Dealers keep asking us for a robot for small stamping shops that still feed their presses by hand. I want a four-axis cylindrical press-tending robot: it stands between two presses, lifts, swings, reaches straight in and turns the blank at its wrist, with its controls in its own cabinet. Plan on 200 a year, at a build cost of about €9,000, with little money for tooling. Dealers install and service it, so wearing parts must be catalogue items that a fitter can change on site.

It handles flat, oily steel and aluminium blanks up to 5 kg. Pick-up and placing heights run from 950 to 1,200 mm. The blank's centre must get 1.55 m from the swing axis, with 450 mm of in-and-out travel and 140° of swing either way. The wrist should set any heading anywhere in the travel. Speeds: lift 500 mm/s, swing 225°/s, reach 1,900 mm/s, wrist 360°/s. Place within ±0.5 mm. Open dies leave 120 mm of height, and the first 800 mm behind the blank's centre must fit in that. Keep the cabinet and feet within 900 x 650 mm and the whole robot under 260 kg. It gets M16 floor anchors, single-phase 220 V at 2.3 kW, and air at 5 to 6 bar. IP20 is enough; expect oil mist.

It works to ISO 10218-1 inside a fence round the full circle. If power fails, the arm must not sink and the blank must not drop. If the swing runs away at full speed and reach, something mechanical must stop it before the cables tear. We have milling, turning, sheet metal, welding and painting in house, and regular suppliers for castings, extrusions, mouldings, gears, grinding, heat treatment, plating, circuit boards and automation parts.

**Design reasoning**

**What the press line asks**

1. The hard case is 5 kg at full reach, swinging at 225°/s (3.93 rad/s). I estimate 86 kg on the lift, 22 kg on the reach slide with the blank, and 35 kg m² about the swing axis, rotor included. These masses must be weighed on the first machine.

2. **A straight slide, not a jointed arm.** Two 775 mm links would reach 1.55 m, but pulled in to 1.1 m their elbow stands √(775² − 550²) = 546 mm aside, among the press frames. A slide enters in line. It sits on a column that rises out of the cabinet, so no fixed mast blocks the swing. The wrist runs from 755 to 1,285 mm radius, and the cups' middle lies 470 mm further out.

**Getting into a 120 mm die opening**

3. **The wrist motor stays back on the arm.** Motor and gearbox stand 199 mm high, so they cannot go at the tip. They sit 724 mm behind the wrist and drive it by a belt inside the 100 x 50 mm arm. From cup lips to rotary elbow the end is 107 mm high.

4. **Vacuum, because magnets won't hold aluminium.** Peak swing torque gives 395/35 = 11.3 rad/s², or 99 N sideways on the blank at 1.755 m. Four 80 mm cups at 0.6 bar pull 1,206 N; less the weight, at a friction of 0.1, they hold 116 N. Cups of 60 mm would hold 63 N. At 225°/s the blank also pulls outwards, with 5 x 1.755 x 3.93² = 136 N at full reach but 95 N drawn in, so full-speed swings are made with the arm drawn in. With the ramp held to 10 rad/s², both pulls together are then √(95² + 61²) = 113 N.

5. **An 8 x 70 mm steel tool bar.** It sags 50 x 440³/(3 x 210,000 x 2,987) = 2.3 mm under the blank, and the arm adds about 1 mm. That sag is steady, so teaching removes it.

**Four drives from two motor sizes**

6. Two 750 W and two 400 W servos keep spares and cost down.
   - **Lift:** a 10 mm lead screw at 3,000 rpm gives 500 mm/s and, at 90% efficiency, 2π x 2.39/0.010 x 0.9 = 1,350 N against 844 N of weight. The weight puts 1.3 N m on the 4 N m brake. At full reach the weights tilt the column with an estimated 370 N m, or 370/(2 x 0.15) = 1.2 kN on each size 25 guide block.
   - **Swing:** 80:1 gives 225°/s. A planetary gearbox with 5 arcmin of play would lose 2.3 mm at 1.55 m, so I take a strain wave reducer, rated at 153 N m and 395 peak. Its bearing sees an estimated 300 N m of tilt in a crash, against 580.
   - **Reach:** 5:1 and a 38-tooth, 5 mm pitch pulley move 190 mm a turn, so 1,900 mm/s. The rated 190 N accelerates 22 kg at 8.6 m/s². A screw of 25 mm lead would have to turn at 4,560 rpm, so I take a belt.
   - **Wrist:** 32:1 and a 22:32 belt stage give 387°/s. Peak swing asks 5 x 19.8 x 0.47 = 47 N m for the blank, and bar and cups add an estimated 17. That uses up the drive's peak of 64; at the 10 rad/s² ramp they ask 57.

**Stopping a runaway swing**

7. The moving parts hold ½ x 35 x 3.93² = 270 J, and a faulty drive adds an estimated 40 J before its torque is cut. Only 21 mm of height is free under the hub, too little for a hydraulic damper of that rating. So a dog on the hub strikes a shoe clamped in a curved T-slot, and friction takes the energy.
   - The shoe is set to slip at 7.5 to 10 kN. At 85 mm radius that is 640 N m or more, 1.6 times the drive's peak, so the drive can't shift it.
   - It slides 28°, or 41.5 mm, and takes 311 to 415 J. The slot's end is the last, solid stop.
   - A cam-driven switch cuts the drive and drops the brake at 145°; the dog touches at 162°. That gives the brake 17/225 = 0.076 s to close, where a switch at 161° would leave it 0.004 s.

8. Lift and reach end on polyurethane buffers. The reach carries ½ x 22 x 1.9² = 40 J into one.

**Stiff seats without castings**

9. Iron castings would damp well, but patterns don't pay at 200 a year under this cost aim.
   - **Frame and column:** laser-cut S235 plate and sawn tube. Upright, ribs, lift plate and column are milled loose and bolted, so no weld warps a rail seat.
   - **Skins:** 1.5 mm sheet, laser-cut or punched, folded or rolled, and powder-coated.
   - **Beam and arm:** 6063 extrusions. Their dies are cheap, and they give belt room, walls and screw lands in one section.
   - **Drive housings, plates and hub:** milled 6061. In the beam's end blocks, both bearing seats are bored in one setting.
   - **Shafts, spindle and swing stop:** C45. The shoe and its nut are toughened 42CrMo4.

10. Bought: servos, drives, controller, reducer, gearboxes, guides, screw, belts, bearings, bellows, switchgear and pneumatics.

**One loom through a turning joint**

11. The loom leaves the panel, rolls in a drag chain ahead of the column, climbs inside it and passes the hollow reducer in a plastic sleeve of 26 mm bore. A tray and a second chain lead it to the box on the arm. Air goes the same way to an ejector on the arm, and its vacuum reaches the cups through the hollow wrist spindle.

12. The safety relay drops two contactors in series and both brakes. The vacuum valve is open without power, so the vacuum stays on while line air lasts. After that the ejector's check valve holds it; for how long is to be tested.

**Assembly**

1. Weld the posts to the base and the crossbar between them; bolt on upright, ribs and feet.
2. Fit lift rails, motor, column, screw and both belts.
3. Build the swing drive on the bench, set its overtravel switch, and lower it into the column.
4. Fit panel, rear enclosure, hood and bellows.
5. Prove the shoe's slip force on the bench; add stop, hub, saddle and beam.
6. Add end blocks, buffers, rails, belt and carriage, then the finished arm, box and tool bar. Wire, close the rear and run in.

**Service**

- The front hood slides off past the column. A hatch in the panel reaches the lift belts.
- Before lift belts, motor or screw are loosened, two M10 screws parked in the ribs are moved under the lift plate to carry the column.
- The swing motor comes out through a window under the bellows.
- A closed bellows would come off only with the hub and all it carries. So this one has a zip down one side and end frames in halves, and is changed round the column.
- After a crash: inspect the track, renew the pad, and reset the shoe with fresh paste and new screws.

**Check against the brief**

| Target | Verdict |
|---|---|
| 5 kg blank | Missed at full reach and full swing speed together: 136 N outwards against 116 N of grip. Drawn in, ramp included, it is 113 N; grip on oily sheet to be tested. Cups are usually sized for 1.5 times the pull, ramp included: more of them, no taller, must hold 1.5 x √(136² + 88²) = 243 N, which takes nine. If their weight asks more than the wrist's 64 N m, the swing ramp must come down. Still to be worked out are their places, tubing and weight. Question to the buyer: how small is the smallest blank? A cup that hangs over its edge leaks |
| Heights 950 to 1,200 mm | Met: cup lips 937 to 1,237 mm |
| 1.55 m reach, 450 mm travel | Met: 1,755 mm, 530 mm |
| Swing 140° either way | Met: 144°, a degree short of the overtravel switch |
| Any heading anywhere | Missed: the bar turns fully only with the wrist 1,195 mm or more out; further in, it can strike the beam. Question to the buyer: will that do, or should a longer arm carry the cups right under the wrist? |
| Four speeds | Met by the ratios at 3,000 rpm, but the lift is to be tested: many catalogues hold a rolled 25 mm ball screw to 2,800 rpm or less, so the one bought must be allowed 3,000 by its maker, and the parts list asks for that. With 5 kg at full reach, the grip holds the swing to about 165°/s |
| ±0.5 mm | To be tested; play in the wrist gearbox is the main doubt. 5 arcmin would shift the cups' middle 0.00145 x 22/32 x 470 = 0.47 mm, so the parts list must set a limit |
| 120 mm opening over 800 mm | Met with the blank's centre 1,385 mm or more from the swing axis: 107 mm, which leaves 13 mm for sag, blank and lift. Further in, the beam's nose comes within the 800 mm, so die centres must stand that far out |
| 900 x 650 mm | Met: 807 x 580 mm, with knobs |
| Under 260 kg | About 230 kg, to be weighed |
| 220 V, 2.3 kW | To be tested: motor ratings alone add up to 2.3 kW, so it relies on the axes not all working hard at once; the power over a work cycle, losses included, must be worked out |
| M16 anchors, 5 to 6 bar | Anchors met, four holes; air consumption to be tested |
| IP20, oil mist | To be tested; the fan slots are 6 mm wide against IP20's 12.5 mm limit. Fan and louvres have no filter in the model: one must be added, and the cooling worked out with it |
| No sinking, no dropped blank | Arm: met by the brake. It acts through the lift's belt drive, where a single belt that broke would let the column run down. So two 9 mm belts run side by side: either must hold the column alone, at 1.3/0.024 = 54 N, or 4/0.024 = 167 N as the brake stops it, still to be checked against the belt maker's limit, and a broken one is found through the hatch. Blank: missed; the valve keeps the vacuum on, but the swing brake's 4 x 80 = 320 N m stops a full-speed swing harder than the grip allows. Drawn in, the blank takes 5 x (1.755² − 1.225²) = 7.9 kg m² off the 35, and the slide's other 17 kg an estimated 10. The 17.1 left stop at 320/17.1 = 18.7 rad/s²: √(95² + 115²) = 149 N against 116 N, which the new cups must hold too |
| Runaway stop | To be tested: at the lowest slip force and without the brake, 311 J against about 310 leaves no margin. So the overtravel switch opens at 145°, which gives the swing brake 0.076 s to close before the dog touches. Over the 28° its 320 N m then take another 156 J, 467 J in all; the brake's closing time is to be tested. At the solid stop the loom is twisted 162 + 28 = 190° in about 0.7 m between column port and hub; cables allowed that twist must be chosen |
| ISO 10218-1 | To be assessed, with the safety circuit's performance level and the stopping times |
| Site service | Partly met: the panel must come out to change the lift motor or screw, the arm must come off to change the reach belt, the hub with all it carries must come off to reset the shoe, and the loom must be drawn out of the reducer to change the swing belt, which runs round it. Shoe, shoe nut and cable sleeve are our own parts, not catalogue items, so we must stock them as spares. Will the dealers accept this? |
| 200 a year, €9,000, little tooling | Not costed: suppliers' prices and shop hours must be gathered before release; two servo sizes, plate work and no castings serve it |

The model below still has only four cups. It can't be released before the stronger grip is in, and grip, twin lift belts and runaway stop are tested.

design.py (build123d, millimetres) builds the pieces and their assembly, and ends with product, the parts list, where each made piece names the folder of its shop programs. Its other words: bodies: what moves as one, the first standing still; joins: how the copies of a body hold; joints: a tree, each at 0 in the pose drawn; after: joints that move first; stops: copies that meet at the end of a range; couples: gears, screws, belts and cables; followers: pushed along until they touch; cables: drawn only; order: each copy with the way it comes from, and how far; show: about six seconds of the product at work; stands: false if it is held, hung or bolted down; mounted: what a wall, door or bench holds; slings: cloth or cord fast to two bodies; in_place: wound, tied or threaded where it sits; yearly: how many are made in a year; spec: the ratings, loads, sizes and flows of such a product; drives: what moves each axis; tools: tool points with their payload; unit: two parts of one bought reducer or screw; tolerances: datums, sizes and fits that matter, by piece. Part 1 of 5:

FILE: design.py
"""Four-axis cylindrical press-tending robot: lift, swing, reach and wrist, with its controls in the cabinet."""
import math
from functools import cache

from build123d import *


# The swing axis is x = y = 0; the arm points to -x.
UP, DOWN, REAR, FRONT, FAR, NEAR = (0, 0, 1), (0, 0, -1), (1, 0, 0), (-1, 0, 0), (0, 1, 0), (0, -1, 0)
BOTH = (-1, 1)
CUT = Mode.SUBTRACT
ON_BASE = (Align.CENTER, Align.CENTER, Align.MIN)

# Metric screws: pitch, clearance hole, ISO 4762 head, counterbore, key
PITCH = {3: 0.5, 4: 0.7, 5: 0.8, 6: 1, 8: 1.25, 10: 1.5, 12: 1}
TAP_DRILL = {3: 2.5, 4: 3.3, 5: 4.2, 6: 5, 8: 6.8, 10: 8.5, 12: 11}
CLEAR = {3: 3.4, 4: 4.5, 5: 5.5, 6: 6.6, 8: 9, 10: 11}
HEAD = {3: 5.5, 4: 7, 5: 8.5, 6: 10, 8: 13, 10: 16}
SINK = {3: 6, 4: 8, 5: 9, 6: 11, 8: 14}
KEY = {3: 2.5, 4: 3, 5: 4, 6: 5, 8: 6, 10: 8}
CLINCH = {3: (4.2, 6.3, 1.5), 4: (5.4, 7.9, 2), 5: (6.4, 8.7, 2)}
LEAD_IN, BOND_GAP, DOWEL_DEPTH, FACING, KEY_PLAY, WASHER_T = 0.5, 0.05, 10, 1, 0.1, 1.6
DOWEL_POSITION, DOWEL_FLOAT = 0.02, 2


def grid(us, vs):
    return [(u, v) for u in us for v in vs]


def pair(half, middle=0):
    return (middle - half, middle + half)


def row(first, step, count):
    return [first + step * k for k in range(count)]


def shifted(points, du=0, dv=0):
    return [(u + du, v + dv) for u, v in points]


def circle(d, count, start=0, x=0, y=0):
    return [(x + d / 2 * math.cos(math.radians(a)), y + d / 2 * math.sin(math.radians(a))) for a in row(start, 360 / count, count)]


# Cabinet
FRONT_X, SEAM_X, REAR_X, HALF_W, NOSE_R = -265, 202, 510, 220, 100
SKIRT_Z, DECK_Z, SKIN = 15, 700, 1.5
INNER_W, UNDER_DECK, BACK_X = HALF_W - SKIN, DECK_Z - SKIN, REAR_X - SKIN
DECK_SLOT = 166
FOOT_X, FOOT_Y, FOOT_L, FOOT_W, FOOT_T = 16, 220, 370, 140, 12
FOOT_BOLTS, FOOT_JACKS, FOOT_ANCHORS = grid((-130, 0, 130), [-25]), grid(pair(162), [50]), grid(pair(102), [50])
BASE_BOLTS = [(FOOT_X + x, s * (FOOT_Y + y)) for s in BOTH for x, y in FOOT_BOLTS]
BASE_T = 15
BASE_Z = FOOT_T + BASE_T
POST, POST_WALL, POST_R = 40, 5, 6
POST_X, POST_Y = SEAM_X - POST / 2, INNER_W - POST / 2
SEAM_SCREWS, DECK_SCREWS = grid([193], row(52, 121, 6)), grid([193], pair(168))
LATCH_X, LATCH_Z, LATCH_W, LATCH_H = 174, 628, 19, 50
LATCH_SCREWS = grid([LATCH_X], pair(9, LATCH_Z))
LOUVRE_X, LOUVRE_Z, LOUVRE_L, LOUVRE_W, LOUVRE_H = 358, row(469, 30, 5), 100, 20, 6
CONDUIT_AT, MAINS_AT, AIR_AT = (290, 138), (430, 138), (430, 78)
GLANDS_AT = [MAINS_AT, (360, 138), (290, 78), (360, 78)]
POST_FLANGE, BACK_FLANGE = 42, 24
FLANGE_Y, FLANGE_Z = 188, (110, 360, 600)
BACK_Y, BACK_Z = 206, row(60, 200, 4)
FAN_AT, ISOLATOR_AT, STOP_AT = (0, 560), (-130, 620), (130, 620)
FAN_SCREWS = grid(pair(52.5, FAN_AT[0]), pair(52.5, FAN_AT[1]))
REGULATOR_AT, REGULATOR_PORT = (400, 200), 28  # outside, on the far side
REGULATOR_SCREWS, REGULATOR_WAYS = (grid(pair(half, REGULATOR_AT[0]), [REGULATOR_AT[1]]) for half in (28, 55))

# Electrical panel
PANEL_X, PANEL_T, PANEL_W = 247, 2, 340
PANEL_TOP = UNDER_DECK - POST
PANEL_FEET, PANEL_HEADS = grid([268], pair(140)), grid([POST_X], pair(140))
DRIVE_Z, DRIVE_H, DRIVE_DEPTH, DRIVE_Y = 555, 170, 160, {"lift": 125, "swing": 55, "reach": -10, "wrist": -65}
RESISTOR_AT, CONTROLLER_AT, BOARD_AT, FILTER_AT = (-135, 555), (-80, 340), (85, 340), (-60, 100)
PANEL_SCREWS = [*grid([*DRIVE_Y.values(), RESISTOR_AT[0]], pair(80, DRIVE_Z)),
                *[(y + s * half, z) for (y, z), half in ((CONTROLLER_AT, 75), (FILTER_AT, 50)) for s in BOTH]]
HATCH_AT, HATCH, HATCH_COVER = (80, 98), (126, 100), (160, 116)  # the lift belts are checked and changed through it
HATCH_HOLES = grid(pair(73), pair(35))
HATCH_SCREWS = shifted(HATCH_HOLES, *HATCH_AT)
DIN_Z, DIN_L = 215, 320
DIN_SCREWS = grid(pair(150), [DIN_Z])
DIN_Y = {"terminals": -118, "breaker": -73, "first contactor": -30, "second contactor": 18, "relay": 64, "supply": 116}
BOARD_L, BOARD_W, BOARD_T, STANDOFF_L = 120, 80, 1.6, 10
BOARD_HOLES = grid((-55, 0, 55), pair(35))
BOARD_SCREWS = [(BOARD_AT[0] + u, BOARD_AT[1] + v) for u, v in BOARD_HOLES]
BOARD_X = PANEL_X - PANEL_T + STANDOFF_L
LOOM_Y, GROMMET_Z, GROMMET_D, CLIP_RISE, CLIP_REACH = -125, 420, 32, 13, 21
NIPPLE_Y, GUN_WAY_H = 11, 80  # no lead crosses the grease gun's way
PANEL_WAYS = grid((LOOM_Y, -LOOM_Y, NIPPLE_Y), [GROMMET_Z])  # loom, lift leads, and a grease gun to the ball nut
CLIPS, EARTH_AT, LUG_T = grid((-80, 60), [LOOM_Y]), (470, -130), 2
PANEL_EARTH, SIDE_EARTH, HOOD_EARTH, BACK_EARTH = (-60, 50), (470, 70), (-20, 70), (-60, 70)
EARTH_STUDS = {"panel earth": ((PANEL_X, *PANEL_EARTH), REAR, PANEL_T), "side earth": ((SIDE_EARTH[0], INNER_W, SIDE_EARTH[1]), NEAR, SKIN),
               "hood earth": ((HOOD_EARTH[0], INNER_W, HOOD_EARTH[1]), NEAR, SKIN), "back earth": ((BACK_X, *BACK_EARTH), FRONT, SKIN)}  # lug, its way, sheet
CLIP_SCREWS = [(x, y + CLIP_REACH) for x, y in CLIPS]

# Round drag chains
CHAIN, CHAIN_BORE, CHAIN_R, CHAIN_RISE, CHAIN_END, CHAIN_EAR = 32, 25, 62.5, 18.5, 36, 2.5
CHAIN_HOLES = grid(pair(10), [24])
LIFT_CHAIN, REACH_CHAIN = (230, 465, 360), (-134, 112, 28)  # fixed end, middle of the bend, moving end
CHAIN_POST_T, CHAIN_POST_TOP, CHAIN_POST_FEET = 5, 450, grid(pair(20), [-28])

# Lift
LIFT_STROKE, LIFT_OVERRUN, LIMIT_LAG, SCREW_LEAD = (-160, 140), 15, 2, 10  # the limit sensors switch 2 past the working stroke
LIFT_RANGE = tuple(end + s * LIFT_OVERRUN for s, end in zip(BOTH, LIFT_STROKE))
COLUMN_X, COLUMN_L, COLUMN_W, COLUMN_WALL, COLUMN_R, COLUMN_Z, COLUMN_TOP = -25, 200, 150, 6, 12, 250, 954
COLUMN_FRONT, COLUMN_BACK, COLUMN_SIDE = COLUMN_X - COLUMN_L / 2, COLUMN_X + COLUMN_L / 2 - FACING, (COLUMN_W - FACING) / 2
MOUTH_L, MOUTH_W, MOUTH_R, MOUTH_DEPTH = 191, 141, 8.5, 39
COLUMN_SCREWS, COLUMN_DOWELS, DRIVER_WAY_D = grid(pair(50), row(275, 105, 3)), grid([0], (290, 470)), 15
COLUMN_PORT_Z, COLUMN_PORT_D, LOOP_X, CHAIN_POST_Y = 300, 50, COLUMN_FRONT - CHAIN_RISE, LOOM_Y - CHAIN_RISE
SLIDE_W, SLIDE_H, SLIDE_T = 280, 255, 13
SLIDE_X, WINDOW_Z = COLUMN_BACK + SLIDE_T, 775
LIFT_SEAT_X, LIFT_RAIL_Y, LIFT_RAIL_Z, LIFT_RAIL_L, RAIL_PITCH = SLIDE_X + 40, 110, 90, 600, 60
LIFT_RAIL_HOLES = row(30, RAIL_PITCH, 10)
LIFT_RAIL_SCREWS = grid(pair(LIFT_RAIL_Y), [LIFT_RAIL_Z + z for z in LIFT_RAIL_HOLES])
LIFT_BLOCKS, LIFT_BLOCK_HOLES = grid(pair(LIFT_RAIL_Y), (325, 475)), grid(pair(17.5), pair(17.5))
SLIDE_SCREWS = [(y + u, z + v) for y, z in LIFT_BLOCKS for u, v in LIFT_BLOCK_HOLES]
LIFT_RAIL_W, RAIL_SEAT_W, RAIL_SHOULDER = 23, 25, 4
RAIL_SEATS = pair(LIFT_RAIL_Y, (LIFT_RAIL_W - RAIL_SEAT_W) / 2)
UPRIGHT_X, UPRIGHT_T, UPRIGHT_W, UPRIGHT_TOP = LIFT_SEAT_X - RAIL_SHOULDER, 18, 340, 690
UPRIGHT_BACK = UPRIGHT_X + UPRIGHT_T
RIB_Y, RIB_T, RIB_L = 156, 15, 230
RIB_BACK_Z, RIB_FOOT_X, RIB_CLAMP_HOLES = row(100, 170, 4), (-40, -125, -210), [(-50, 60), (-160, 60), (-50, 400)]
RIB_SCREWS = shifted(grid(pair(RIB_Y), RIB_BACK_Z), 0, BASE_Z)
SERVICE_M = 10  # a screw is parked in each rib; moved under the lift plate, the two carry the column while belt, motor or screw is off
SERVICE_PARKED, SERVICE_IN_USE = grid((0, COLUMN_BACK + SLIDE_T / 2), [COLUMN_Z - SERVICE_M / 2])
UPRIGHT_FEET = grid([UPRIGHT_X + UPRIGHT_T / 2], (*pair(RIB_Y), *pair(52)))
MAST_SCREWS = UPRIGHT_FEET + shifted(grid(RIB_FOOT_X, pair(RIB_Y)), UPRIGHT_X)
SCREW_X, FIXED_Z, FLOATING_Z = UPRIGHT_BACK + 34, 100, 615
SUPPORT_SCREWS = grid(pair(35), (FIXED_Z + 8, FIXED_Z + 27, FLOATING_Z + 13))
SHELF_Z, SHELF_T, BRACKET_W, BRACKET_H, BRACKET_FOOT = 380, 40, 80, 106, 18
BRACKET_HOLES = grid(pair(30), pair(42))
NUT_HOLES = [*circle(51, 4, 45), *circle(51, 2)]  # DIN 69051 flange of a 25 x 10 nut
BUFFER_D, BUFFER_H, BUFFER_STUD, BUFFERS = 30, 40, 8, grid([UPRIGHT_X + UPRIGHT_T / 2], pair(22))
SLOT_Z = [SHELF_Z + end + s * (SHELF_T / 2 + BUFFER_H) for s, end in zip(BOTH, LIFT_RANGE)]
LIFT_CENTRES, LIFT_BELT_ANGLE, LIFT_BELT_Z, LIFT_TEETH = 100, 80, 59, 30
LIFT_BELT_W, LIFT_BELT_STEP, LIFT_PULLEY_W = 9, 10, 21  # two belts side by side: either holds the column alone
LIFT_MOTOR_X, LIFT_MOTOR_Y = circle(2 * LIFT_CENTRES, 1, LIFT_BELT_ANGLE, SCREW_X)[0]
LIFT_MOTOR_Z, LIFT_PLATE_T, PULLEY_SCREW_Z = 90, 16, 15.5
LIFT_PLATE_SCREWS = grid(pair(38, LIFT_MOTOR_Y), [LIFT_MOTOR_Z - LIFT_PLATE_T / 2])
TENSION_SLOT, TENSION_SLOTS = 12, shifted(LIFT_PLATE_SCREWS, -3)  # the motor comes in 9 to take the belt, and goes out 3
LIFT_SENSORS = grid([-65], (COLUMN_Z + LIFT_STROKE[0] - LIMIT_LAG, COLUMN_Z + SLIDE_H + LIFT_STROKE[1] + LIMIT_LAG))  # they see the lift plate's edges
LIFT_SENSOR_L = UPRIGHT_BACK - SLIDE_X - 2

# Bellows and swing
SWING_RANGE = (-160, 160)  # free of the stop; at work the controller ends the swing at 144
BELLOWS_L, BELLOWS_W, FOLD_DEPTH = 248, 216, 10
FOLDS = (6, 6, 8, 9, 10, 11, 12, 13, 14, 16, 17, 18, 18, 19, 19, 21, 21, 22)
BELLOWS_FOOT_SCREWS, BELLOWS_TOP_SCREWS = grid(pair(85, COLUMN_X), pair(113)), grid(pair(85, COLUMN_X), pair(90))
HOUSING_Z, HOUSING_H, CAP_L, CAP_W, CAP_T = 966, 50, 252, 220, 5
HOUSING_FOOT, CAP_Z = HOUSING_Z - HOUSING_H, HOUSING_Z + CAP_T
HOUSING_SCREWS, CAP_SCREWS, SPIGOT_LEAD_IN = grid((-100, -50, 40), [940]), grid([-111], pair(61)), 1
SWING_TEETH, SWING_CENTRES, SWING_BELT_Z, REDUCER_RATIO = 40, 70, 929, 80
SWING_PLATE_T, SWING_PLATE_HOLES, SWING_SLOT, BELT_ROOM = 12, grid(pair(31), pair(52)), 6, 26
SWING_MOTOR_X, SWING_MOTOR_Z = -SWING_CENTRES, HOUSING_FOOT - SWING_PLATE_T
INPUT_D, INPUT_BORE, INPUT_END, INPUT_SCREWS, INPUT_GRIP = 45, 32, 934.5, circle(40, 6), 10
SLEEVE_L, SLEEVE_D, SLEEVE_BORE, SLEEVE_FLANGE, SLEEVE_T, SLEEVE_SCREWS = 84, 29.8, 26, 50, 3, circle(41, 3, 30)
REDUCER_SPIGOT, REDUCER_FLANGE, OUTPUT_D = 110, 8, 112
REDUCER_SCREWS, OUTPUT_SCREWS, OUTPUT_DOWEL = circle(126, 8, 22.5), circle(90, 6), (0, -45)
HUB, HUB_Z, HUB_H, HUB_PILOT, HUB_SLOT_DEPTH = 160, 992, 33, 3, DOWEL_DEPTH + 1
OUTPUT_H = HUB_Z + HUB_PILOT - HOUSING_Z
SLEEVE_SEAT = OUTPUT_H - 10
DOG_X, DOG_TIP, DOG_W, DOG_H, DOG_TENON = -67.5, -92, 18, 10, (19, 70, 4.5)
DOG_SCREWS = grid([DOG_X], pair(24))
HOME_X, HOME_WAY_Y, HOME_WAY_D, HOME_SEAT = -81, -52, 9, 5.8
HOME_SCREWS = grid([HOME_X], pair(22))
SWING_OVERRUN, SWING_STOP_BASE, SWING_STOP_SINK, PAD_R, PAD_L, PAD_T = 2, 10, 8.5, 82, 20, 3
STOP_ANGLE = 180 - SWING_RANGE[1] - SWING_OVERRUN
SWING_STOP_SCREWS, PEG_D, PEG_DEPTH = grid([59], pair(59)), 18, 10
TRACK_R, CUSHION_ANGLE = 85, 28  # the struck shoe slides so far along the stop's T-slot, either way
TRACK_SLOT, TRACK_SLOT_R, TRACK_RECESS, TRACK_RECESS_R, TRACK_T = 10, 4.5, 20, 5.5, 5
SHOE_NUT_ARC, SHOE_NUT_PLAY, TONGUE_PLAY, SHOE_KEY = 19, 0.5, 0.3, (8, 4, 2.5)
SHOE_RADII, SHOE_SINK, SHOE_SCREWS = (72, 94), 6.5, [circle(2 * TRACK_R, 1, angle)[0] for angle in pair(4.5)]
TRIP_ANGLE, TRIP_TRAVEL, PLUNGER_STROKE = 145, 1.5, 4  # the overtravel switch opens at this swing, so that the brake closes before the dog touches
CAM_R, CAM_LIFT, CAM_RAMP, CAM_H, CAM_PLAY, CAM_GAP, CAM_SCREW_L, CAM_PIN = 20, 4, 30, 10, 0.15, 0.5, 6, (2, 1.5)
SWITCH_L, SWITCH_W, SWITCH_H, SWITCH_R = 30, 40, 16, 4.5
SWITCH_SEAT, SWITCH_PLAY, SWITCH_SLOT, SWITCH_WASHER_T = 2, 0.4, 3, 0.8
PLUNGER_D, PLUNGER_L, PLUNGER_OUT, PLUNGER_ROLLER = 8, 20, 10, 10
CAM_Z, PLUNGER_X = HOUSING_FOOT + SWITCH_SEAT - SWITCH_H / 2, CAM_R + CAM_GAP + PLUNGER_ROLLER / 2
SWITCH_X, SWITCH_HOLES = PLUNGER_X + PLUNGER_OUT + SWITCH_L / 2, grid([5], pair(13))
SWITCH_SCREWS, CAM_PIN_Z = shifted(SWITCH_HOLES, SWITCH_X), CAM_Z - HOUSING_Z - SLEEVE_SEAT
SADDLE_L, SADDLE_T, SADDLE_Z = 370, 15, HUB_Z + HUB_H
SADDLE_SCREWS, SADDLE_DOWELS = grid(pair(62), pair(68)), grid(pair(40), [-66])

# Reach
REACH_STROKE, REACH_RANGE = (-100, 430), (-115, 440)  # at work, and from buffer to buffer
BEAM_FRONT, BEAM_REAR, BEAM_W, BEAM_H = -515, 277, 64, 80
BEAM_Z = SADDLE_Z + SADDLE_T
RAIL_Z, BEAM_TOP = BEAM_Z + BEAM_H / 2, BEAM_Z + BEAM_H
CHANNEL_FLOOR = -11
BEAM_SIDE = [(32, -40), (32, -29), (30.5, -27), (30.5, -13), (32, -11.5), (32, 11.5), (30.5, 13), (30.5, 15), (31.5, 16),
             (31.5, 18), (30.5, 19), (30.5, 28), (32, 30), (32, 40), (21, 40), (21, CHANNEL_FLOOR)]
BEAM_VOID = [(15, -34), (15, -26), (18, -23), (18, CHANNEL_FLOOR - 6)]
BEAM_SCREWS = grid((-165, -100, 100, 165), pair(23))
RAIL_X, RAIL_L = -585, 865
RAIL_HOLES = row(15, RAIL_PITCH, 15)
RAIL_SCREWS = grid([RAIL_X + x for x in RAIL_HOLES[1:]], [RAIL_Z])
END_L, END_AXIS, END_SINK, END_POCKET = 70, 34, 12, 32
IDLER_X, DRIVER_X = BEAM_FRONT - END_AXIS, BEAM_REAR + END_AXIS
END_SCREWS, END_COVER_SCREWS = grid(pair(26), pair(34)), [(-22, -25), (26, 25)]
REACH_TEETH, REACH_RATIO, REACH_BELT_W, BELT_T, BELT_PITCH = 38, 5, 25, 1.7, 5
REACH_PULLEY_W, REACH_FLANGE, REACH_SPACER = 29, 1, 2
REACH_BEARING_Y = REACH_PULLEY_W / 2 + REACH_SPACER
SHAFT_HALF, SHAFT_D, PULLEY_SPACER_D, CIRCLIP_GROOVE = REACH_BEARING_Y + 12, 25.01, (31, 25.1), (49.5, 1.85)
CARRIAGE_X, CARRIAGE_L, CARRIAGE_T, SIDE_Y, SIDE_Z, TOP_Z = 32, 154, 12, BEAM_W / 2 + 30, 1044, 1131
CARRIAGE_Y = SIDE_Y + CARRIAGE_T
REACH_BLOCKS, REACH_BLOCK_HOLES = pair(40), grid(pair(20), pair(26.5))
SIDE_HOLES = [(x + u, v) for x in REACH_BLOCKS for u, v in REACH_BLOCK_HOLES]
TOP_HOLES = grid(row(-70, 20, 8), pair(SIDE_Y + CARRIAGE_T / 2))  # their grip carries the swing torque
ANCHORS, ANCHOR_L, ANCHOR_W, ANCHOR_WING, CLAMP_T = (-15, 40), 42, 40, 8, 10
ANCHOR_HOLES, CLAMP_HOLES = grid(pair(12), [0]), grid(pair(14), pair(16))
TENSION_PORTS, TENSION_PORT_D = shifted(ANCHOR_HOLES, CARRIAGE_X + ANCHORS[0]), 14  # the key reaches the sliding anchor through the arm
CHANNEL_Z = RAIL_Z + CHANNEL_FLOOR
ABUTMENT_L, ABUTMENT_H, ABUTMENT_SINK, REACH_BUFFER_L, REACH_BUFFER_Z = 12, 36, 6.5, 40, 1090
ABUTMENTS, ABUTMENT_Y = (BEAM_FRONT + ABUTMENT_L / 2, BEAM_REAR - ABUTMENT_L / 2), pair(15)
STRIKER_X = (BEAM_FRONT + ABUTMENT_L + REACH_BUFFER_L + REACH_RANGE[1], BEAM_REAR - ABUTMENT_L - REACH_BUFFER_L + REACH_RANGE[0])
STRIKER_Z, STRIKER_FLOOR, STRIKER_POST, STRIKER_KEY, JACK_Z = 1076.5, 1096, 14, 2, 1122
STRIKER_SCREWS = grid((STRIKER_X[0] + STRIKER_POST / 2, STRIKER_X[1] - STRIKER_POST / 2), pair(13))
REACH_SENSORS = (STRIKER_X[0] - REACH_STROKE[1] - LIMIT_LAG, STRIKER_X[1] - REACH_STROKE[0] + LIMIT_LAG)  # they see the striker's ends
SENSOR_Y, SENSOR_SEAT, SENSOR_HOLES, SENSOR_WAY = 15, 2.5, grid(pair(8), [0]), (125, 17)
SENSOR_SCREWS = [p for x in REACH_SENSORS for p in shifted(SENSOR_HOLES, x, SENSOR_Y)]
ROLLER_X, ROLLER_Z, ROLLER_D, ROLLER_W, AXLE_D, FORK_W = -515, 12, 21, 25, 12, 48  # 0.5 under the arm, which meets it only when overloaded
FORK_HOLES = grid([-17], pair(19.5))
TRAY_X, TRAY_Y, TRAY_Z, TRAY_H = (-250, 240), (56, 260), BEAM_Z - 6, 32
TRAY_SLOT_AT, TRAY_SLOT = (-45, 115), (110, 40)
TRAY_SCREWS, LOOP_Y = grid((-165, -100, 100, 165), [68]), 225
OUTRIGGER_X, OUTRIGGER_Y, OUTRIGGER_Z, OUTRIGGER_T = CARRIAGE_X - CARRIAGE_L / 2, 268, TRAY_Z + SKIN + 2 * CHAIN_R, 2
OUTRIGGER_SCREWS = grid((-28, 72), [TOP_Z + CARRIAGE_T / 2])
OUTRIGGER_L, OUTRIGGER_LIP, LOOM_TIE_Y = 130, 38, 143

# Arm and wrist
WRIST_RANGE = (-360, 360)
ARM_NOSE, ARM_TAIL, ARM_W, ARM_H, ARM_WALL, ARM_LAND, LAND_Y = -901, 109, 100, 50, 3, 10, 38
ARM_Z = TOP_Z + CARRIAGE_T
ARM_MID, ARM_TOP = ARM_Z + ARM_H / 2, ARM_Z + ARM_H
ARM_VOID = [(29, -22), (31, -15), (47, -15), (47, 15), (31, 15), (29, 22)]
ARM_SCREWS, ARM_DOWELS = grid((-20, 32, 84), pair(LAND_Y)), [(6, -LAND_Y), (58, LAND_Y)]
ARM_CAP_HOLES = [(-44, 20), (44, -20)]
WRIST_X, WRIST_CENTRES, WRIST_TEETH, WRIST_RATIO, BELT_W = -855, 724, (22, 32), 32, 15
WRIST_PITCH, WRIST_BELT_W, WRIST_PULLEY_W, WRIST_SHAFT, WRIST_HUB = 8, 20, 22, 16, 32
WRIST_MOTOR_X, WRIST_PLATE_T = WRIST_X + WRIST_CENTRES, 8
WRIST_PLATE_HOLES = grid(pair(37), pair(LAND_Y))
WRIST_PLATE_L, WRIST_PLATE_W, JACK_BAR_X = 94, 92, WRIST_MOTOR_X - 58
JACK_BAR_HOLES, JACK_BAR_W, JACK_BELLY = grid([0], pair(LAND_Y)), 12, (56, 8)  # the belly makes up for the jack screw's hole
GEARBOX_Z, GEARBOX_L = ARM_TOP + WRIST_PLATE_T, 93
WRIST_MOTOR_Z = GEARBOX_Z + GEARBOX_L
TIES_Z = (1309, 1366)
WRIST_HOLES, WRIST_SPIGOT, WRIST_RECESS, WRIST_BEARING_W, WRIST_SPACER_D = grid(pair(20), pair(20)), 43, 1, 9, (25, 20.1)
SPINDLE_PULLEY_FLANGE = 1  # the long belt runs on upright shafts, so both pulleys guide it
SPINDLE_PULLEY_W = WRIST_PULLEY_W + 2 * SPINDLE_PULLEY_FLANGE
WRIST_SPACER = (ARM_H - SPINDLE_PULLEY_W) / 2 - WRIST_RECESS - WRIST_BEARING_W
SPINDLE_Z, SPINDLE_L, FLANGE_D, FLANGE_T, WRIST_SEAT = 1133.5, 64.5, 60, 6, 37
PILOT_D, PILOT_L, PILOT_PLAY, ELBOW_FOOT = 12, 4, 0.04, 2
SPINDLE_TOP = SPINDLE_Z + SPINDLE_L
SPINDLE_SHOULDER, SPINDLE_THREAD = ARM_Z + WRIST_RECESS - SPINDLE_Z, ARM_TOP - WRIST_RECESS - SPINDLE_Z
TOOL_HOLES, TOOL_DOWEL, TOOL_DOWEL_DEPTH = grid(pair(17), pair(17)), (22, 0), 6
BAR_T, BAR_W, BAR_TAIL = 8, 70, 35
BAR_Z = SPINDLE_Z - BAR_T
CUP_X, CUP_Y, PRONG_W, TUBE_CLIPS = (-455, -485), (120, 42), 30, (-200, -370)
CUPS = [(CUP_X[0], CUP_Y[0]), (CUP_X[1], CUP_Y[1]), (CUP_X[1], -CUP_Y[1]), (CUP_X[0], -CUP_Y[0])]
TOOL_POINT = (WRIST_X + sum(CUP_X) / 2, 0, BAR_Z)
BOX_X, BOX_L, BOX_H, BOX_SLOT = 23, 172, 93, (54, 16)
BOX_SIDE_HOLES, BOX_FLOOR_HOLES = grid(pair(77), (11, 75)), grid((-62, 74), pair(LAND_Y))
BOX_PORT_Z, AIR_WAY, AIR_WAY_D, JUNCTION_HOLES = 30, (33, 22), 18, grid([44], pair(LAND_Y))
BOX_EARTH = (-25, -LAND_Y)
BAIL_X, BAIL_Y, BAIL_Z, BAIL_D, BAIL_R = -22, (-12, 245), 1314, 5, 8
AIR_UNITS = {"filter": (-427, -LAND_Y, 11), "ejector": (-377, -LAND_Y, 12), "switch": (-288, -LAND_Y, 18),
             "valve": (-245, -LAND_Y, 9), "blow-off": (-348, LAND_Y, 9), "tee": (-212, LAND_Y, 9)}  # x, y, half the screw spacing
AIR_SCREWS = [(x + s * half, y) for x, y, half in AIR_UNITS.values() for s in BOTH]
AIR_SEAT = 12

# Servo faces by frame size: pilot, bolt circle, screw, shaft, key width, flange thickness
SERVO = {60: (50, 70, 5, 14, 5, 7), 80: (70, 90, 6, 19, 6, 8)}
SERVO_L = {"lift": 178, "swing": 178, "small": 106}
SMALL_BOLTS, LARGE_BOLTS = circle(SERVO[60][1], 4, 45), circle(SERVO[80][1], 4, 45)


def tip_radius(teeth, pitch=BELT_PITCH):
    """Outside radius of a 5M or 8M pulley."""
    return round(teeth * pitch / math.tau - {5: 0.57, 8: 0.69}[pitch], 2)


STRAND_Z = RAIL_Z + tip_radius(REACH_TEETH)


# Features that the pieces share

def on_x(x, points):
    return [(x, y, z) for y, z in points]


def on_y(y, points):
    return [(x, y, z) for x, z in points]


def on_z(z, points):
    return [(x, y, z) for x, y in points]


def mirrored(half):
    return [*half, *[(-u, v) for u, v in reversed(half)]]


def facing(point, way, x_way=None):
    """The place at a point whose z axis runs along way."""
    return Location(Plane(origin=point, z_dir=way, x_dir=x_way or (FAR if way[0] else REAR)))


def block(xs, ys, zs, mode=Mode.ADD):
    with Locations((sum(xs) / 2, sum(ys) / 2, sum(zs) / 2)):
        Box(abs(xs[1] - xs[0]), abs(ys[1] - ys[0]), abs(zs[1] - zs[0]), mode=mode)


def boss(points, way, d, length, mode=Mode.ADD):
    with Locations(*[facing(p, way) for p in points]):
        Cylinder(d / 2, length, align=ON_BASE, mode=mode)


def disc(d, z0, z1, mode=Mode.ADD):
    boss([(0, 0, z0)], UP, d, z1 - z0, mode)


def drill(points, way, d, depth):
    boss(points, way, d, depth, CUT)


def tap(points, way, m, depth):
    """Blind tapped holes, drilled three pitches deeper than the thread."""
    drill(points, way, TAP_DRILL[m], depth + 3 * PITCH[m])
    drill(points, way, m, depth)


def counterbore(points, way, m, depth, sink):
    drill(points, way, CLEAR[m], depth)
    drill(points, way, SINK[m], sink)


def countersink(points, way, d, hole):
    with Locations(*[facing(p, way) for p in points]):
        Cone(d / 2, hole / 2, (d - hole) / 2, align=ON_BASE, mode=CUT)


def seat(points, way, d, depth):
    """Bores that locate a part, with their lead-in."""
    drill(points, way, d, depth)
    countersink(points, way, d + 2 * LEAD_IN, d)


def dowel_holes(points, way, through, depth=DOWEL_DEPTH):
    """Drilled through and reamed to depth: the step keeps a 6 mm dowel in, and a punch can drive it out."""
    drill(points, way, 6, depth)
    drill(points, way, 5.8, through)


def hexagon(across, z0, z1, mode=Mode.ADD):
    corners = on_z(z0, circle(across / math.cos(math.pi / 6), 6))
    extrude(Face(Wire.make_polygon(corners)), z1 - z0, dir=UP, mode=mode)


def folded(plane, corners, t):
    """Section of a sheet whose outside runs through corners, turning left by right angles; inside radius t."""
    outer = [Vector(*c) for c in corners]
    lefts = [Vector(UP).cross((b - a).normalized()) * t for a, b in zip(outer, outer[1:])]
    inner = [p + a + b for p, a, b in zip(outer, [Vector(), *lefts], [*lefts, Vector()])]
    face = Face(Wire.make_polygon([*outer, *reversed(inner)]))
    for bends, radius in ((inner[1:-1], t), (outer[1:-1], 2 * t)):
        face = face.fillet_2d(radius, [v for v in face.vertices() if any((Vector(v) - p).length < 0.01 for p in bends)])
    return plane.location * face


def ring(outside, bore, width, edge=0.0):
    with BuildPart() as part:
        with BuildSketch():
            Circle(outside / 2)
            Circle(bore / 2, mode=CUT)
        extrude(amount=width)
        if edge:
            chamfer(part.edges().filter_by(GeomType.CIRCLE), edge)
    return part.part


def turned(*outline):
    """A round piece from its half section, (radius, z)."""
    with BuildPart() as part:
        with BuildSketch(Plane.XZ):
            Polygon(*outline, align=None)
        revolve(axis=Axis.Z)
    return part.part


def plan(inset, rear_x):
    """The cabinet's outline from its round front to rear_x."""
    x, y = FRONT_X + inset, HALF_W - inset
    face = Face(Wire.make_polygon([(x, -y), (rear_x, -y), (rear_x, y), (x, y)]))
    return face.fillet_2d(NOSE_R - inset, face.vertices().group_by(Axis.X)[0])


def box_tube(w, h, wall, r, length):
    with BuildPart() as part:
        with BuildSketch():
            RectangleRounded(w, h, r)
            RectangleRounded(w - 2 * wall, h - 2 * wall, r - wall, mode=CUT)
        extrude(amount=length)
    return part.part


# Frame and skins

def make_foot():
    with BuildPart() as part:
        with BuildSketch():
            RectangleRounded(FOOT_L, FOOT_W, 10)
        extrude(amount=FOOT_T)
        drill(on_z(0, FOOT_BOLTS + FOOT_JACKS), UP, 10, FOOT_T)
        drill(on_z(0, FOOT_ANCHORS), UP, 18, FOOT_T)  # for M16 floor anchors
    return part.part


def make_base_plate():
    with BuildPart() as part:
        extrude(plan(SKIN + 0.5, BACK_X - 4), BASE_T)
        drill(on_z(0, BASE_BOLTS), UP, CLEAR[10], BASE_T)
        drill(on_z(0, MAST_SCREWS), UP, CLEAR[8], BASE_T)
        countersink(on_z(0, MAST_SCREWS), UP, 18, CLEAR[8])
        drill(on_z(0, PANEL_FEET), UP, 6, BASE_T)
        drill(on_z(0, [EARTH_AT] + CLIP_SCREWS + shifted(CHAIN_POST_FEET, LOOP_X, CHAIN_POST_Y)), UP, 5, BASE_T)
    return part.part


def make_upright():
    with BuildPart() as part:
        with BuildSketch(Plane.YZ):
            with Locations((0, BASE_Z)):
                Rectangle(UPRIGHT_W, UPRIGHT_TOP - BASE_Z, align=(Align.CENTER, Align.MIN))
            with Locations((0, sum(SLOT_Z) / 2)):
                RectangleRounded(BRACKET_W + 10, SLOT_Z[1] - SLOT_Z[0], 10, mode=CUT)
            with Locations((LOOM_Y, BASE_Z)):
                RectangleRounded(32, 60, 12, mode=CUT)  # way for the loom
        extrude(amount=UPRIGHT_T)
        for y in RAIL_SEATS:
            block((0, RAIL_SHOULDER), pair(RAIL_SEAT_W / 2, y), (BASE_Z, UPRIGHT_TOP), CUT)  # HGR25 seat and datum edge
        drill(on_x(0, LIFT_RAIL_SCREWS), REAR, 6, UPRIGHT_T)
        drill(on_x(0, SUPPORT_SCREWS), REAR, 8, UPRIGHT_T)
        drill(on_x(0, LIFT_SENSORS), REAR, 12, UPRIGHT_T)
        drill(on_x(0, RIB_SCREWS), REAR, CLEAR[8], UPRIGHT_T)
        tap(on_z(BASE_Z, shifted(UPRIGHT_FEET, -UPRIGHT_X)), UP, 8, 17)
        with BuildSketch(Plane.YZ):
            with Locations(*TENSION_SLOTS):
                SlotCenterToCenter(TENSION_SLOT, CLEAR[8])  # belt tension
        extrude(amount=UPRIGHT_T, mode=CUT)
    return part.part


def make_rib():
    height = UPRIGHT_TOP - BASE_Z - 15
    with BuildPart() as part:
        with BuildSketch(Plane.XZ):
            Polygon((0, 0), (0, height), (-30, height), (-RIB_L, 35), (-RIB_L, 0), align=None)
        extrude(amount=RIB_T / 2, both=True)
        tap(on_x(0, grid([0], RIB_BACK_Z)), FRONT, 8, 17)
        tap(on_z(0, grid(RIB_FOOT_X, [0])), UP, 8, 17)
        drill(on_y(-RIB_T / 2, RIB_CLAMP_HOLES), FAR, CLEAR[6], RIB_T)  # hold it while its edges are milled square
        drill(on_y(-RIB_T / 2, shifted([SERVICE_PARKED, SERVICE_IN_USE], -UPRIGHT_X, -BASE_Z)), FAR, SERVICE_M, RIB_T)
    return part.part


def post(side):
    with BuildPart() as part:
        add(box_tube(POST, POST, POST_WALL, POST_R, UNDER_DECK - BASE_Z))
        outside = SEAM_SCREWS + (LATCH_SCREWS if side < 0 else [])
        drill(on_y(side * POST / 2, shifted(outside, -POST_X, -BASE_Z)), (0, -side, 0), 5, POST_WALL)
        drill(on_x(POST / 2, shifted(grid([side * FLANGE_Y], FLANGE_Z), -side * POST_Y, -BASE_Z)), FRONT, 5, POST_WALL)
    return part.part


def make_near_post():
    return post(-1)


def make_far_post():
    return post(1)


def make_crossbar():
    half = POST_Y - POST / 2
    with BuildPart() as part:
        with Locations(facing((0, -half, 0), FAR)):
            add(box_tube(POST, POST, POST_WALL, POST_R, 2 * half))
        drill(on_z(POST / 2, shifted(DECK_SCREWS, -POST_X)), DOWN, 5, POST_WALL)
        drill(on_z(-POST / 2, shifted(PANEL_HEADS, -POST_X)), UP, 5, POST_WALL)
    return part.part


def make_front_shell():
    with BuildPart() as part:
        extrude(plan(0, SEAM_X - 0.5), DECK_Z - SKIRT_Z)
        extrude(plan(SKIN, SEAM_X), DECK_Z - SKIRT_Z, mode=CUT)
        drill(on_y(-HALF_W, shifted(SEAM_SCREWS, 0, -SKIRT_Z)), FAR, 6, 2 * HALF_W)
        drill(on_y(-HALF_W, shifted(LATCH_SCREWS, 0, -SKIRT_Z)), FAR, 6, SKIN)
        drill(on_y(HALF_W, shifted([HOOD_EARTH], 0, -SKIRT_Z)), NEAR, CLEAR[5], SKIN)
    return part.part


def make_front_deck():
    with BuildPart() as part:
        with BuildSketch():
            add(plan(SKIN, SEAM_X - 0.5))
            with Locations((COLUMN_FRONT - 8, 0)):
                RectangleRounded(2 * COLUMN_L, DECK_SLOT, 10, align=(Align.MIN, Align.CENTER), mode=CUT)  # the hood slides off past the column
        extrude(amount=SKIN)
        drill(on_z(0, DECK_SCREWS), UP, 6, SKIN)
        drill(on_z(0, BELLOWS_FOOT_SCREWS), UP, CLINCH[4][0], SKIN)
    return part.part


def make_latch_plate():
    with BuildPart() as part:
        with BuildSketch():
            RectangleRounded(LATCH_W, LATCH_H, 2)
        extrude(amount=SKIN)
        drill(on_z(0, shifted(LATCH_SCREWS, -LATCH_X, -LATCH_Z)), UP, CLEAR[5], SKIN)
    return part.part


def louvre_hood():
    """The room under a louvre that rises to +z and opens to -y."""
    with BuildPart() as part:
        with BuildSketch(Plane.YZ):
            Polygon((-LOUVRE_W / 2, 0), (LOUVRE_W / 2, 0), (-LOUVRE_W / 2, LOUVRE_H), align=None)
        extrude(amount=LOUVRE_L / 2, both=True)
        with BuildSketch(Plane.XZ):
            Trapezoid(LOUVRE_L, LOUVRE_H, 45, align=(Align.CENTER, Align.MIN))
        extrude(amount=LOUVRE_W, both=True, mode=Mode.INTERSECT)
    return part.part


def rear_side(side, louvres=True):
    """Side of the rear enclosure; its outer face is y = 0."""
    inward = (0, -side, 0)
    corners = [(SEAM_X, -side * POST_FLANGE), (SEAM_X, 0), (BACK_X, 0), (BACK_X, -side * BACK_FLANGE)][::-side]
    with BuildPart() as part:
        extrude(folded(Plane.XY.offset(SKIRT_Z), corners, SKIN), DECK_Z - SKIRT_Z, dir=UP)
        for zs in ((SKIRT_Z, BASE_Z + 6), (UNDER_DECK - 0.5, DECK_Z)):
            block((SEAM_X, SEAM_X + 2 * SKIN), pair(POST_FLANGE), zs, CUT)
        block((BACK_X - 2 * SKIN, BACK_X), pair(BACK_FLANGE), (UNDER_DECK - 0.5, DECK_Z), CUT)
        drill(on_x(SEAM_X, grid([side * (FLANGE_Y - HALF_W)], FLANGE_Z)), REAR, CLINCH[5][0], SKIN)
        drill(on_x(BACK_X, grid([side * (BACK_Y - HALF_W)], BACK_Z)), FRONT, CLINCH[5][0], SKIN)
        if side < 0:
            for points, d in (([CONDUIT_AT], 25.5), ([*GLANDS_AT, AIR_AT], 16.5)):
                drill(on_y(0, points), inward, d, SKIN)
        else:
            for points, d in (([SIDE_EARTH], CLEAR[5]), (REGULATOR_SCREWS, CLINCH[4][0]), (REGULATOR_WAYS, AIR_WAY_D)):
                drill(on_y(0, points), inward, d, SKIN)
        for depth, mode in ((0, Mode.ADD), (SKIN, CUT)) if louvres else ():
            with Locations(*[facing((LOUVRE_X, -side * depth, z), (0, side, 0), (-side, 0, 0)) for z in LOUVRE_Z]):
                add(louvre_hood(), mode=mode)
    return part.part


def make_near_side():
    return rear_side(-1)


def make_far_side():
    return rear_side(1)


def make_rear_deck():
    with BuildPart() as part:
        extrude(folded(Plane.XZ, [(BACK_X, -BACK_FLANGE), (BACK_X, 0), (SEAM_X, 0)], SKIN), HALF_W - BACK_FLANGE - 0.5, both=True)
        block((SEAM_X, BACK_X - 2 * SKIN), pair(INNER_W), (-SKIN, 0))
        block((COLUMN_BACK + 8, SEAM_X), pair(DECK_SLOT / 2 - 0.5), (-SKIN, 0))  # closes the slot of the front deck
        for y in pair(HALF_W - BACK_FLANGE + 0.5):
            block((BACK_X - 4.5, BACK_X), pair(1, y), (-SKIN, 0), CUT)  # bend relief
    return part.part


def make_rear_panel():
    with BuildPart() as part:
        with BuildSketch(Plane.YZ):
            with Locations((0, SKIRT_Z)):
                RectangleRounded(2 * HALF_W - 6, DECK_Z - SKIRT_Z - 3, 3, align=(Align.CENTER, Align.MIN))
            with Locations(FAN_AT):
                with GridLocations(50, 10, 2, 9):
                    SlotOverall(44, 6, mode=CUT)
        extrude(amount=SKIN)
        drill(on_x(0, grid(pair(BACK_Y), BACK_Z)), REAR, 6, SKIN)
        drill([(0, *BACK_EARTH)], REAR, CLEAR[5], SKIN)
        drill(on_x(0, FAN_SCREWS), REAR, CLEAR[4], SKIN)
        drill(on_x(0, [ISOLATOR_AT, STOP_AT]), REAR, 22.5, SKIN)  # IEC 60947 22 mm cut-outs
    return part.part


def make_electrical_panel():
    with BuildPart() as part:
        extrude(folded(Plane.XZ, [(-PANEL_T, GROMMET_Z), (-PANEL_T, BASE_Z), (34, BASE_Z)], PANEL_T), PANEL_W / 2, both=True)
        extrude(folded(Plane.XZ, [(0, GROMMET_Z), (0, PANEL_TOP), (POST_X - PANEL_X - 14, PANEL_TOP)], PANEL_T), PANEL_W / 2, both=True)
        drill(on_z(BASE_Z, shifted(PANEL_FEET, -PANEL_X)), UP, 7, PANEL_T)
        drill(on_z(PANEL_TOP, shifted(PANEL_HEADS, -PANEL_X)), DOWN, 6, PANEL_T)
        drill(on_x(0, PANEL_SCREWS + DIN_SCREWS + HATCH_SCREWS), FRONT, CLINCH[4][0], PANEL_T)
        drill([(0, *PANEL_EARTH)], FRONT, CLEAR[5], PANEL_T)
        drill(on_x(0, BOARD_SCREWS), FRONT, 4.2, PANEL_T)
        drill(on_x(0, PANEL_WAYS), FRONT, GROMMET_D, PANEL_T)
        with BuildSketch(Plane.YZ):
            with Locations(HATCH_AT):
                RectangleRounded(*HATCH, 10)
        extrude(amount=-PANEL_T, mode=CUT)
    return part.part


def make_hatch_cover():
    with BuildPart() as part:
        with BuildSketch():
            RectangleRounded(*HATCH_COVER, 4)
        extrude(amount=SKIN)
        drill(on_z(0, HATCH_HOLES), UP, CLEAR[4], SKIN)
    return part.part


def make_io_board():
    with BuildPart() as part:
        with BuildSketch():
            Rectangle(BOARD_L, BOARD_W)
        extrude(amount=BOARD_T)
        drill(on_z(0, BOARD_HOLES), UP, 3.2, BOARD_T)
    return part.part

# Lift

def make_column():
    with BuildPart() as part:
        add(box_tube(COLUMN_L, COLUMN_W, COLUMN_WALL, COLUMN_R, COLUMN_TOP - COLUMN_Z))
        block((COLUMN_BACK - COLUMN_X, COLUMN_L), pair(COLUMN_W), (0, COLUMN_TOP), CUT)  # faced for the lift plate
        block(pair(COLUMN_L), (COLUMN_SIDE, COLUMN_W), (0, COLUMN_TOP), CUT)  # datum for the top and the dowels
        with BuildSketch(Plane.XY.offset(COLUMN_TOP - COLUMN_Z)):
            RectangleRounded(MOUTH_L, MOUTH_W, MOUTH_R)  # milled seat of the swing housing
        extrude(amount=-MOUTH_DEPTH, mode=CUT)
        drill(on_x(0, shifted(COLUMN_SCREWS, 0, -COLUMN_Z)), REAR, CLEAR[8], COLUMN_L)
        drill(on_x(0, shifted(COLUMN_SCREWS, 0, -COLUMN_Z)), FRONT, DRIVER_WAY_D, COLUMN_L)
        lower_dowel, upper_dowel = shifted(COLUMN_DOWELS, 0, -COLUMN_Z)
        drill(on_x(0, [lower_dowel]), REAR, 6, COLUMN_L)
        with BuildSketch(Plane.YZ):
            with Locations(upper_dowel):
                SlotCenterToCenter(DOWEL_FLOAT, 6, rotation=90)  # this dowel only sets the column upright
        extrude(amount=COLUMN_L, mode=CUT)
        drill(on_y(-COLUMN_W / 2, shifted(HOUSING_SCREWS, -COLUMN_X, -COLUMN_Z)), FAR, CLEAR[8], COLUMN_W)
        drill([(-COLUMN_L / 2, y, LIFT_CHAIN[2] + z - COLUMN_Z) for z, y in CHAIN_HOLES], REAR, 5, COLUMN_WALL)
        drill([(-COLUMN_L / 2, 0, COLUMN_PORT_Z - COLUMN_Z)], REAR, COLUMN_PORT_D, COLUMN_WALL)  # way for the loom
        with BuildSketch(Plane.YZ.offset(-COLUMN_L / 2)):
            with Locations((0, WINDOW_Z - COLUMN_Z)):
                RectangleRounded(110, 230, 15)  # the swing motor is changed through it, under the bellows
        extrude(amount=COLUMN_WALL, mode=CUT)
    return part.part


def make_lift_plate():
    with BuildPart() as part:
        with BuildSketch(Plane.YZ):
            RectangleRounded(SLIDE_W, SLIDE_H, 8, align=(Align.CENTER, Align.MIN))
        extrude(amount=SLIDE_T)
        drill(on_x(0, shifted(SLIDE_SCREWS, 0, -COLUMN_Z)), REAR, CLEAR[6], SLIDE_T)  # four HGH25 blocks
        drill(on_x(0, shifted(BRACKET_HOLES, 0, SHELF_Z - COLUMN_Z)), REAR, 8, SLIDE_T)
        drill(on_x(0, shifted(COLUMN_SCREWS, 0, -COLUMN_Z)), REAR, 8, SLIDE_T)
        dowel_holes(on_x(0, shifted(COLUMN_DOWELS, 0, -COLUMN_Z)), REAR, SLIDE_T)
    return part.part


def make_nut_bracket():
    face_x, half = SLIDE_X - SCREW_X, SHELF_T / 2
    with BuildPart() as part:
        with BuildSketch(Plane.XZ) as side:
            with Locations((face_x, 0)):
                Rectangle(BRACKET_FOOT, BRACKET_H, align=(Align.MIN, Align.CENTER))
                Rectangle(34 - face_x, SHELF_T, align=(Align.MIN, Align.CENTER))
            fillet(side.vertices().group_by(Axis.X)[1].filter_by(lambda v: abs(v.Y) < half + 1), 10)
        extrude(amount=BRACKET_W / 2, both=True)
        seat([(0, 0, -half)], UP, 41, SHELF_T)  # the nut finds the line of the screw before it is tightened
        tap(on_z(-half, NUT_HOLES), UP, 6, 15)
        drill(on_x(face_x, BRACKET_HOLES), REAR, CLEAR[8], BRACKET_FOOT)
        for s in BOTH:
            tap(on_z(s * half, shifted(BUFFERS, -SCREW_X)), (0, 0, -s), BUFFER_STUD, 12)
    return part.part


def make_lift_motor_plate():
    edge_x = UPRIGHT_BACK - LIFT_MOTOR_X
    with BuildPart() as part:
        with BuildSketch():
            with Locations((edge_x, 0)):
                Rectangle(93, 94, align=(Align.MIN, Align.CENTER))
        extrude(amount=-LIFT_PLATE_T)
        chamfer(part.edges().filter_by(Axis.Z).group_by(Axis.X)[-1], 4)
        seat([(0, 0, 0)], DOWN, SERVO[80][0], LIFT_PLATE_T)  # 80 mm servo face
        drill(on_z(0, LARGE_BOLTS), DOWN, 6, LIFT_PLATE_T)
        tap(on_x(edge_x, shifted(LIFT_PLATE_SCREWS, -LIFT_MOTOR_Y, -LIFT_MOTOR_Z)), REAR, 8, 12)
    return part.part


def make_chain_post():
    t = CHAIN_POST_T
    with BuildPart() as part:
        extrude(folded(Plane.YZ, [(-42, BASE_Z), (0, BASE_Z), (0, CHAIN_POST_TOP)], t), 34, both=True)
        drill(on_z(BASE_Z, CHAIN_POST_FEET), UP, CLEAR[5], t)
        drill([(x, 0, LIFT_CHAIN[0] + z) for z, x in CHAIN_HOLES], NEAR, 5, t)
    return part.part


# Swing

def make_swing_housing():
    lip, spigot_w = HOUSING_Z - COLUMN_TOP, MOUTH_W - KEY_PLAY
    with BuildPart() as part:
        with BuildSketch():
            with Locations((COLUMN_X, 0)):
                RectangleRounded(COLUMN_L - 2, COLUMN_W - 2, COLUMN_R)
        extrude(amount=-lip)
        with BuildSketch():
            with Locations((COLUMN_X, 0)):
                RectangleRounded(MOUTH_L - KEY_PLAY, spigot_w, MOUTH_R + 0.5)
        extrude(amount=-HOUSING_H)
        chamfer(part.edges().group_by(Axis.Z)[0], SPIGOT_LEAD_IN)
        seat([(0, 0, 0)], DOWN, REDUCER_SPIGOT, HOUSING_H - BELT_ROOM + 1)
        with BuildSketch(Plane.XY.offset(-HOUSING_H)):
            SlotCenterPoint((SWING_MOTOR_X / 2, 0), (0, 0), 78)  # the belt runs dry
        extrude(amount=BELT_ROOM, mode=CUT)
        drill([(HOME_X, HOME_WAY_Y, 0)], DOWN, HOME_WAY_D, HOUSING_H)
        tap(on_z(-HOUSING_H, shifted(SWING_PLATE_HOLES, SWING_MOTOR_X)), UP, 6, 13)
        with BuildSketch(Plane.XY.offset(-HOUSING_H)):
            with Locations((SWITCH_X, 0)):
                RectangleRounded(SWITCH_L + SWITCH_SLOT + SWITCH_PLAY, SWITCH_W + SWITCH_PLAY, SWITCH_R)  # guides the overtravel switch as it is set
            Rectangle(2 * SWITCH_X, SWITCH_W + SWITCH_PLAY)
        extrude(amount=SWITCH_SEAT, mode=CUT)
        tap(on_z(SWITCH_SEAT - HOUSING_H, SWITCH_SCREWS), UP, 4, 10)
        tap(on_z(0, REDUCER_SCREWS), DOWN, 6, 14)
        tap(on_z(0, CAP_SCREWS), DOWN, 4, 10)
        seat(on_z(0, SWING_STOP_SCREWS), DOWN, PEG_D, PEG_DEPTH)
        tap(on_z(-PEG_DEPTH, SWING_STOP_SCREWS), DOWN, 8, 16)
        for s in BOTH:
            tap(on_y(s * spigot_w / 2, shifted(HOUSING_SCREWS, 0, -HOUSING_Z)), (0, -s, 0), 8, 18)
    return part.part


def make_swing_motor_plate():
    with BuildPart() as part:
        with BuildSketch():
            RectangleRounded(86, 124, 6)
            with Locations(*SWING_PLATE_HOLES):
                SlotCenterToCenter(SWING_SLOT, CLEAR[6], mode=CUT)  # belt tension
            with Locations((HOME_X - SWING_MOTOR_X, HOME_WAY_Y)):
                SlotCenterToCenter(SWING_SLOT, HOME_WAY_D, mode=CUT)
        extrude(amount=SWING_PLATE_T)
        seat([(0, 0, 0)], UP, SERVO[80][0], SWING_PLATE_T)  # 80 mm servo face
        drill(on_z(0, LARGE_BOLTS), UP, 6, SWING_PLATE_T)
    return part.part


def make_cable_sleeve():
    bore, r, rim = SLEEVE_BORE / 2, SLEEVE_D / 2, SLEEVE_FLANGE / 2
    with BuildPart() as part:
        add(turned((bore, -SLEEVE_L), (r - LEAD_IN, -SLEEVE_L), (r, LEAD_IN - SLEEVE_L), (r, 0), (rim, 0), (rim, SLEEVE_T),
                   (bore + 1, SLEEVE_T), (bore, SLEEVE_T - 1)))
        drill(on_z(0, SLEEVE_SCREWS), UP, CLEAR[3], SLEEVE_T)
        drill([(0, 0, CAM_PIN_Z)], FAR, CAM_PIN[0] + KEY_PLAY, r)  # times the overtravel cam
    return part.part


def make_overtravel_cam():
    """Its lobe lies under the dog, and holds the switch open all through the sector beyond TRIP_ANGLE."""
    roller = PLUNGER_ROLLER / 2
    flank, turn = (PLUNGER_X + TRIP_TRAVEL) * math.cos(math.radians(CAM_RAMP)) - roller, TRIP_ANGLE - CAM_RAMP
    with BuildPart() as part:
        with BuildSketch() as outline:
            Circle(CAM_R + CAM_LIFT)
            with Locations(*[Rot(Z=s * turn) * Pos(flank, 0) for s in BOTH]):
                Rectangle(CAM_R, 4 * CAM_R, align=(Align.MIN, Align.CENTER), mode=CUT)
            with Locations((flank * math.cos(math.radians(turn)), 0)):
                Rectangle(4 * CAM_R, 4 * CAM_R, align=(Align.MIN, Align.CENTER), mode=CUT)
            Circle(CAM_R)
            fillet(outline.vertices().filter_by(lambda v: -CAM_R < v.X < 0), 8)
        extrude(amount=CAM_H / 2, both=True)
        seat([(0, 0, CAM_H / 2)], DOWN, SLEEVE_D + CAM_PLAY, CAM_H)
        drill([(0, 0, 0)], FAR, 3, CAM_R)
    return part.part
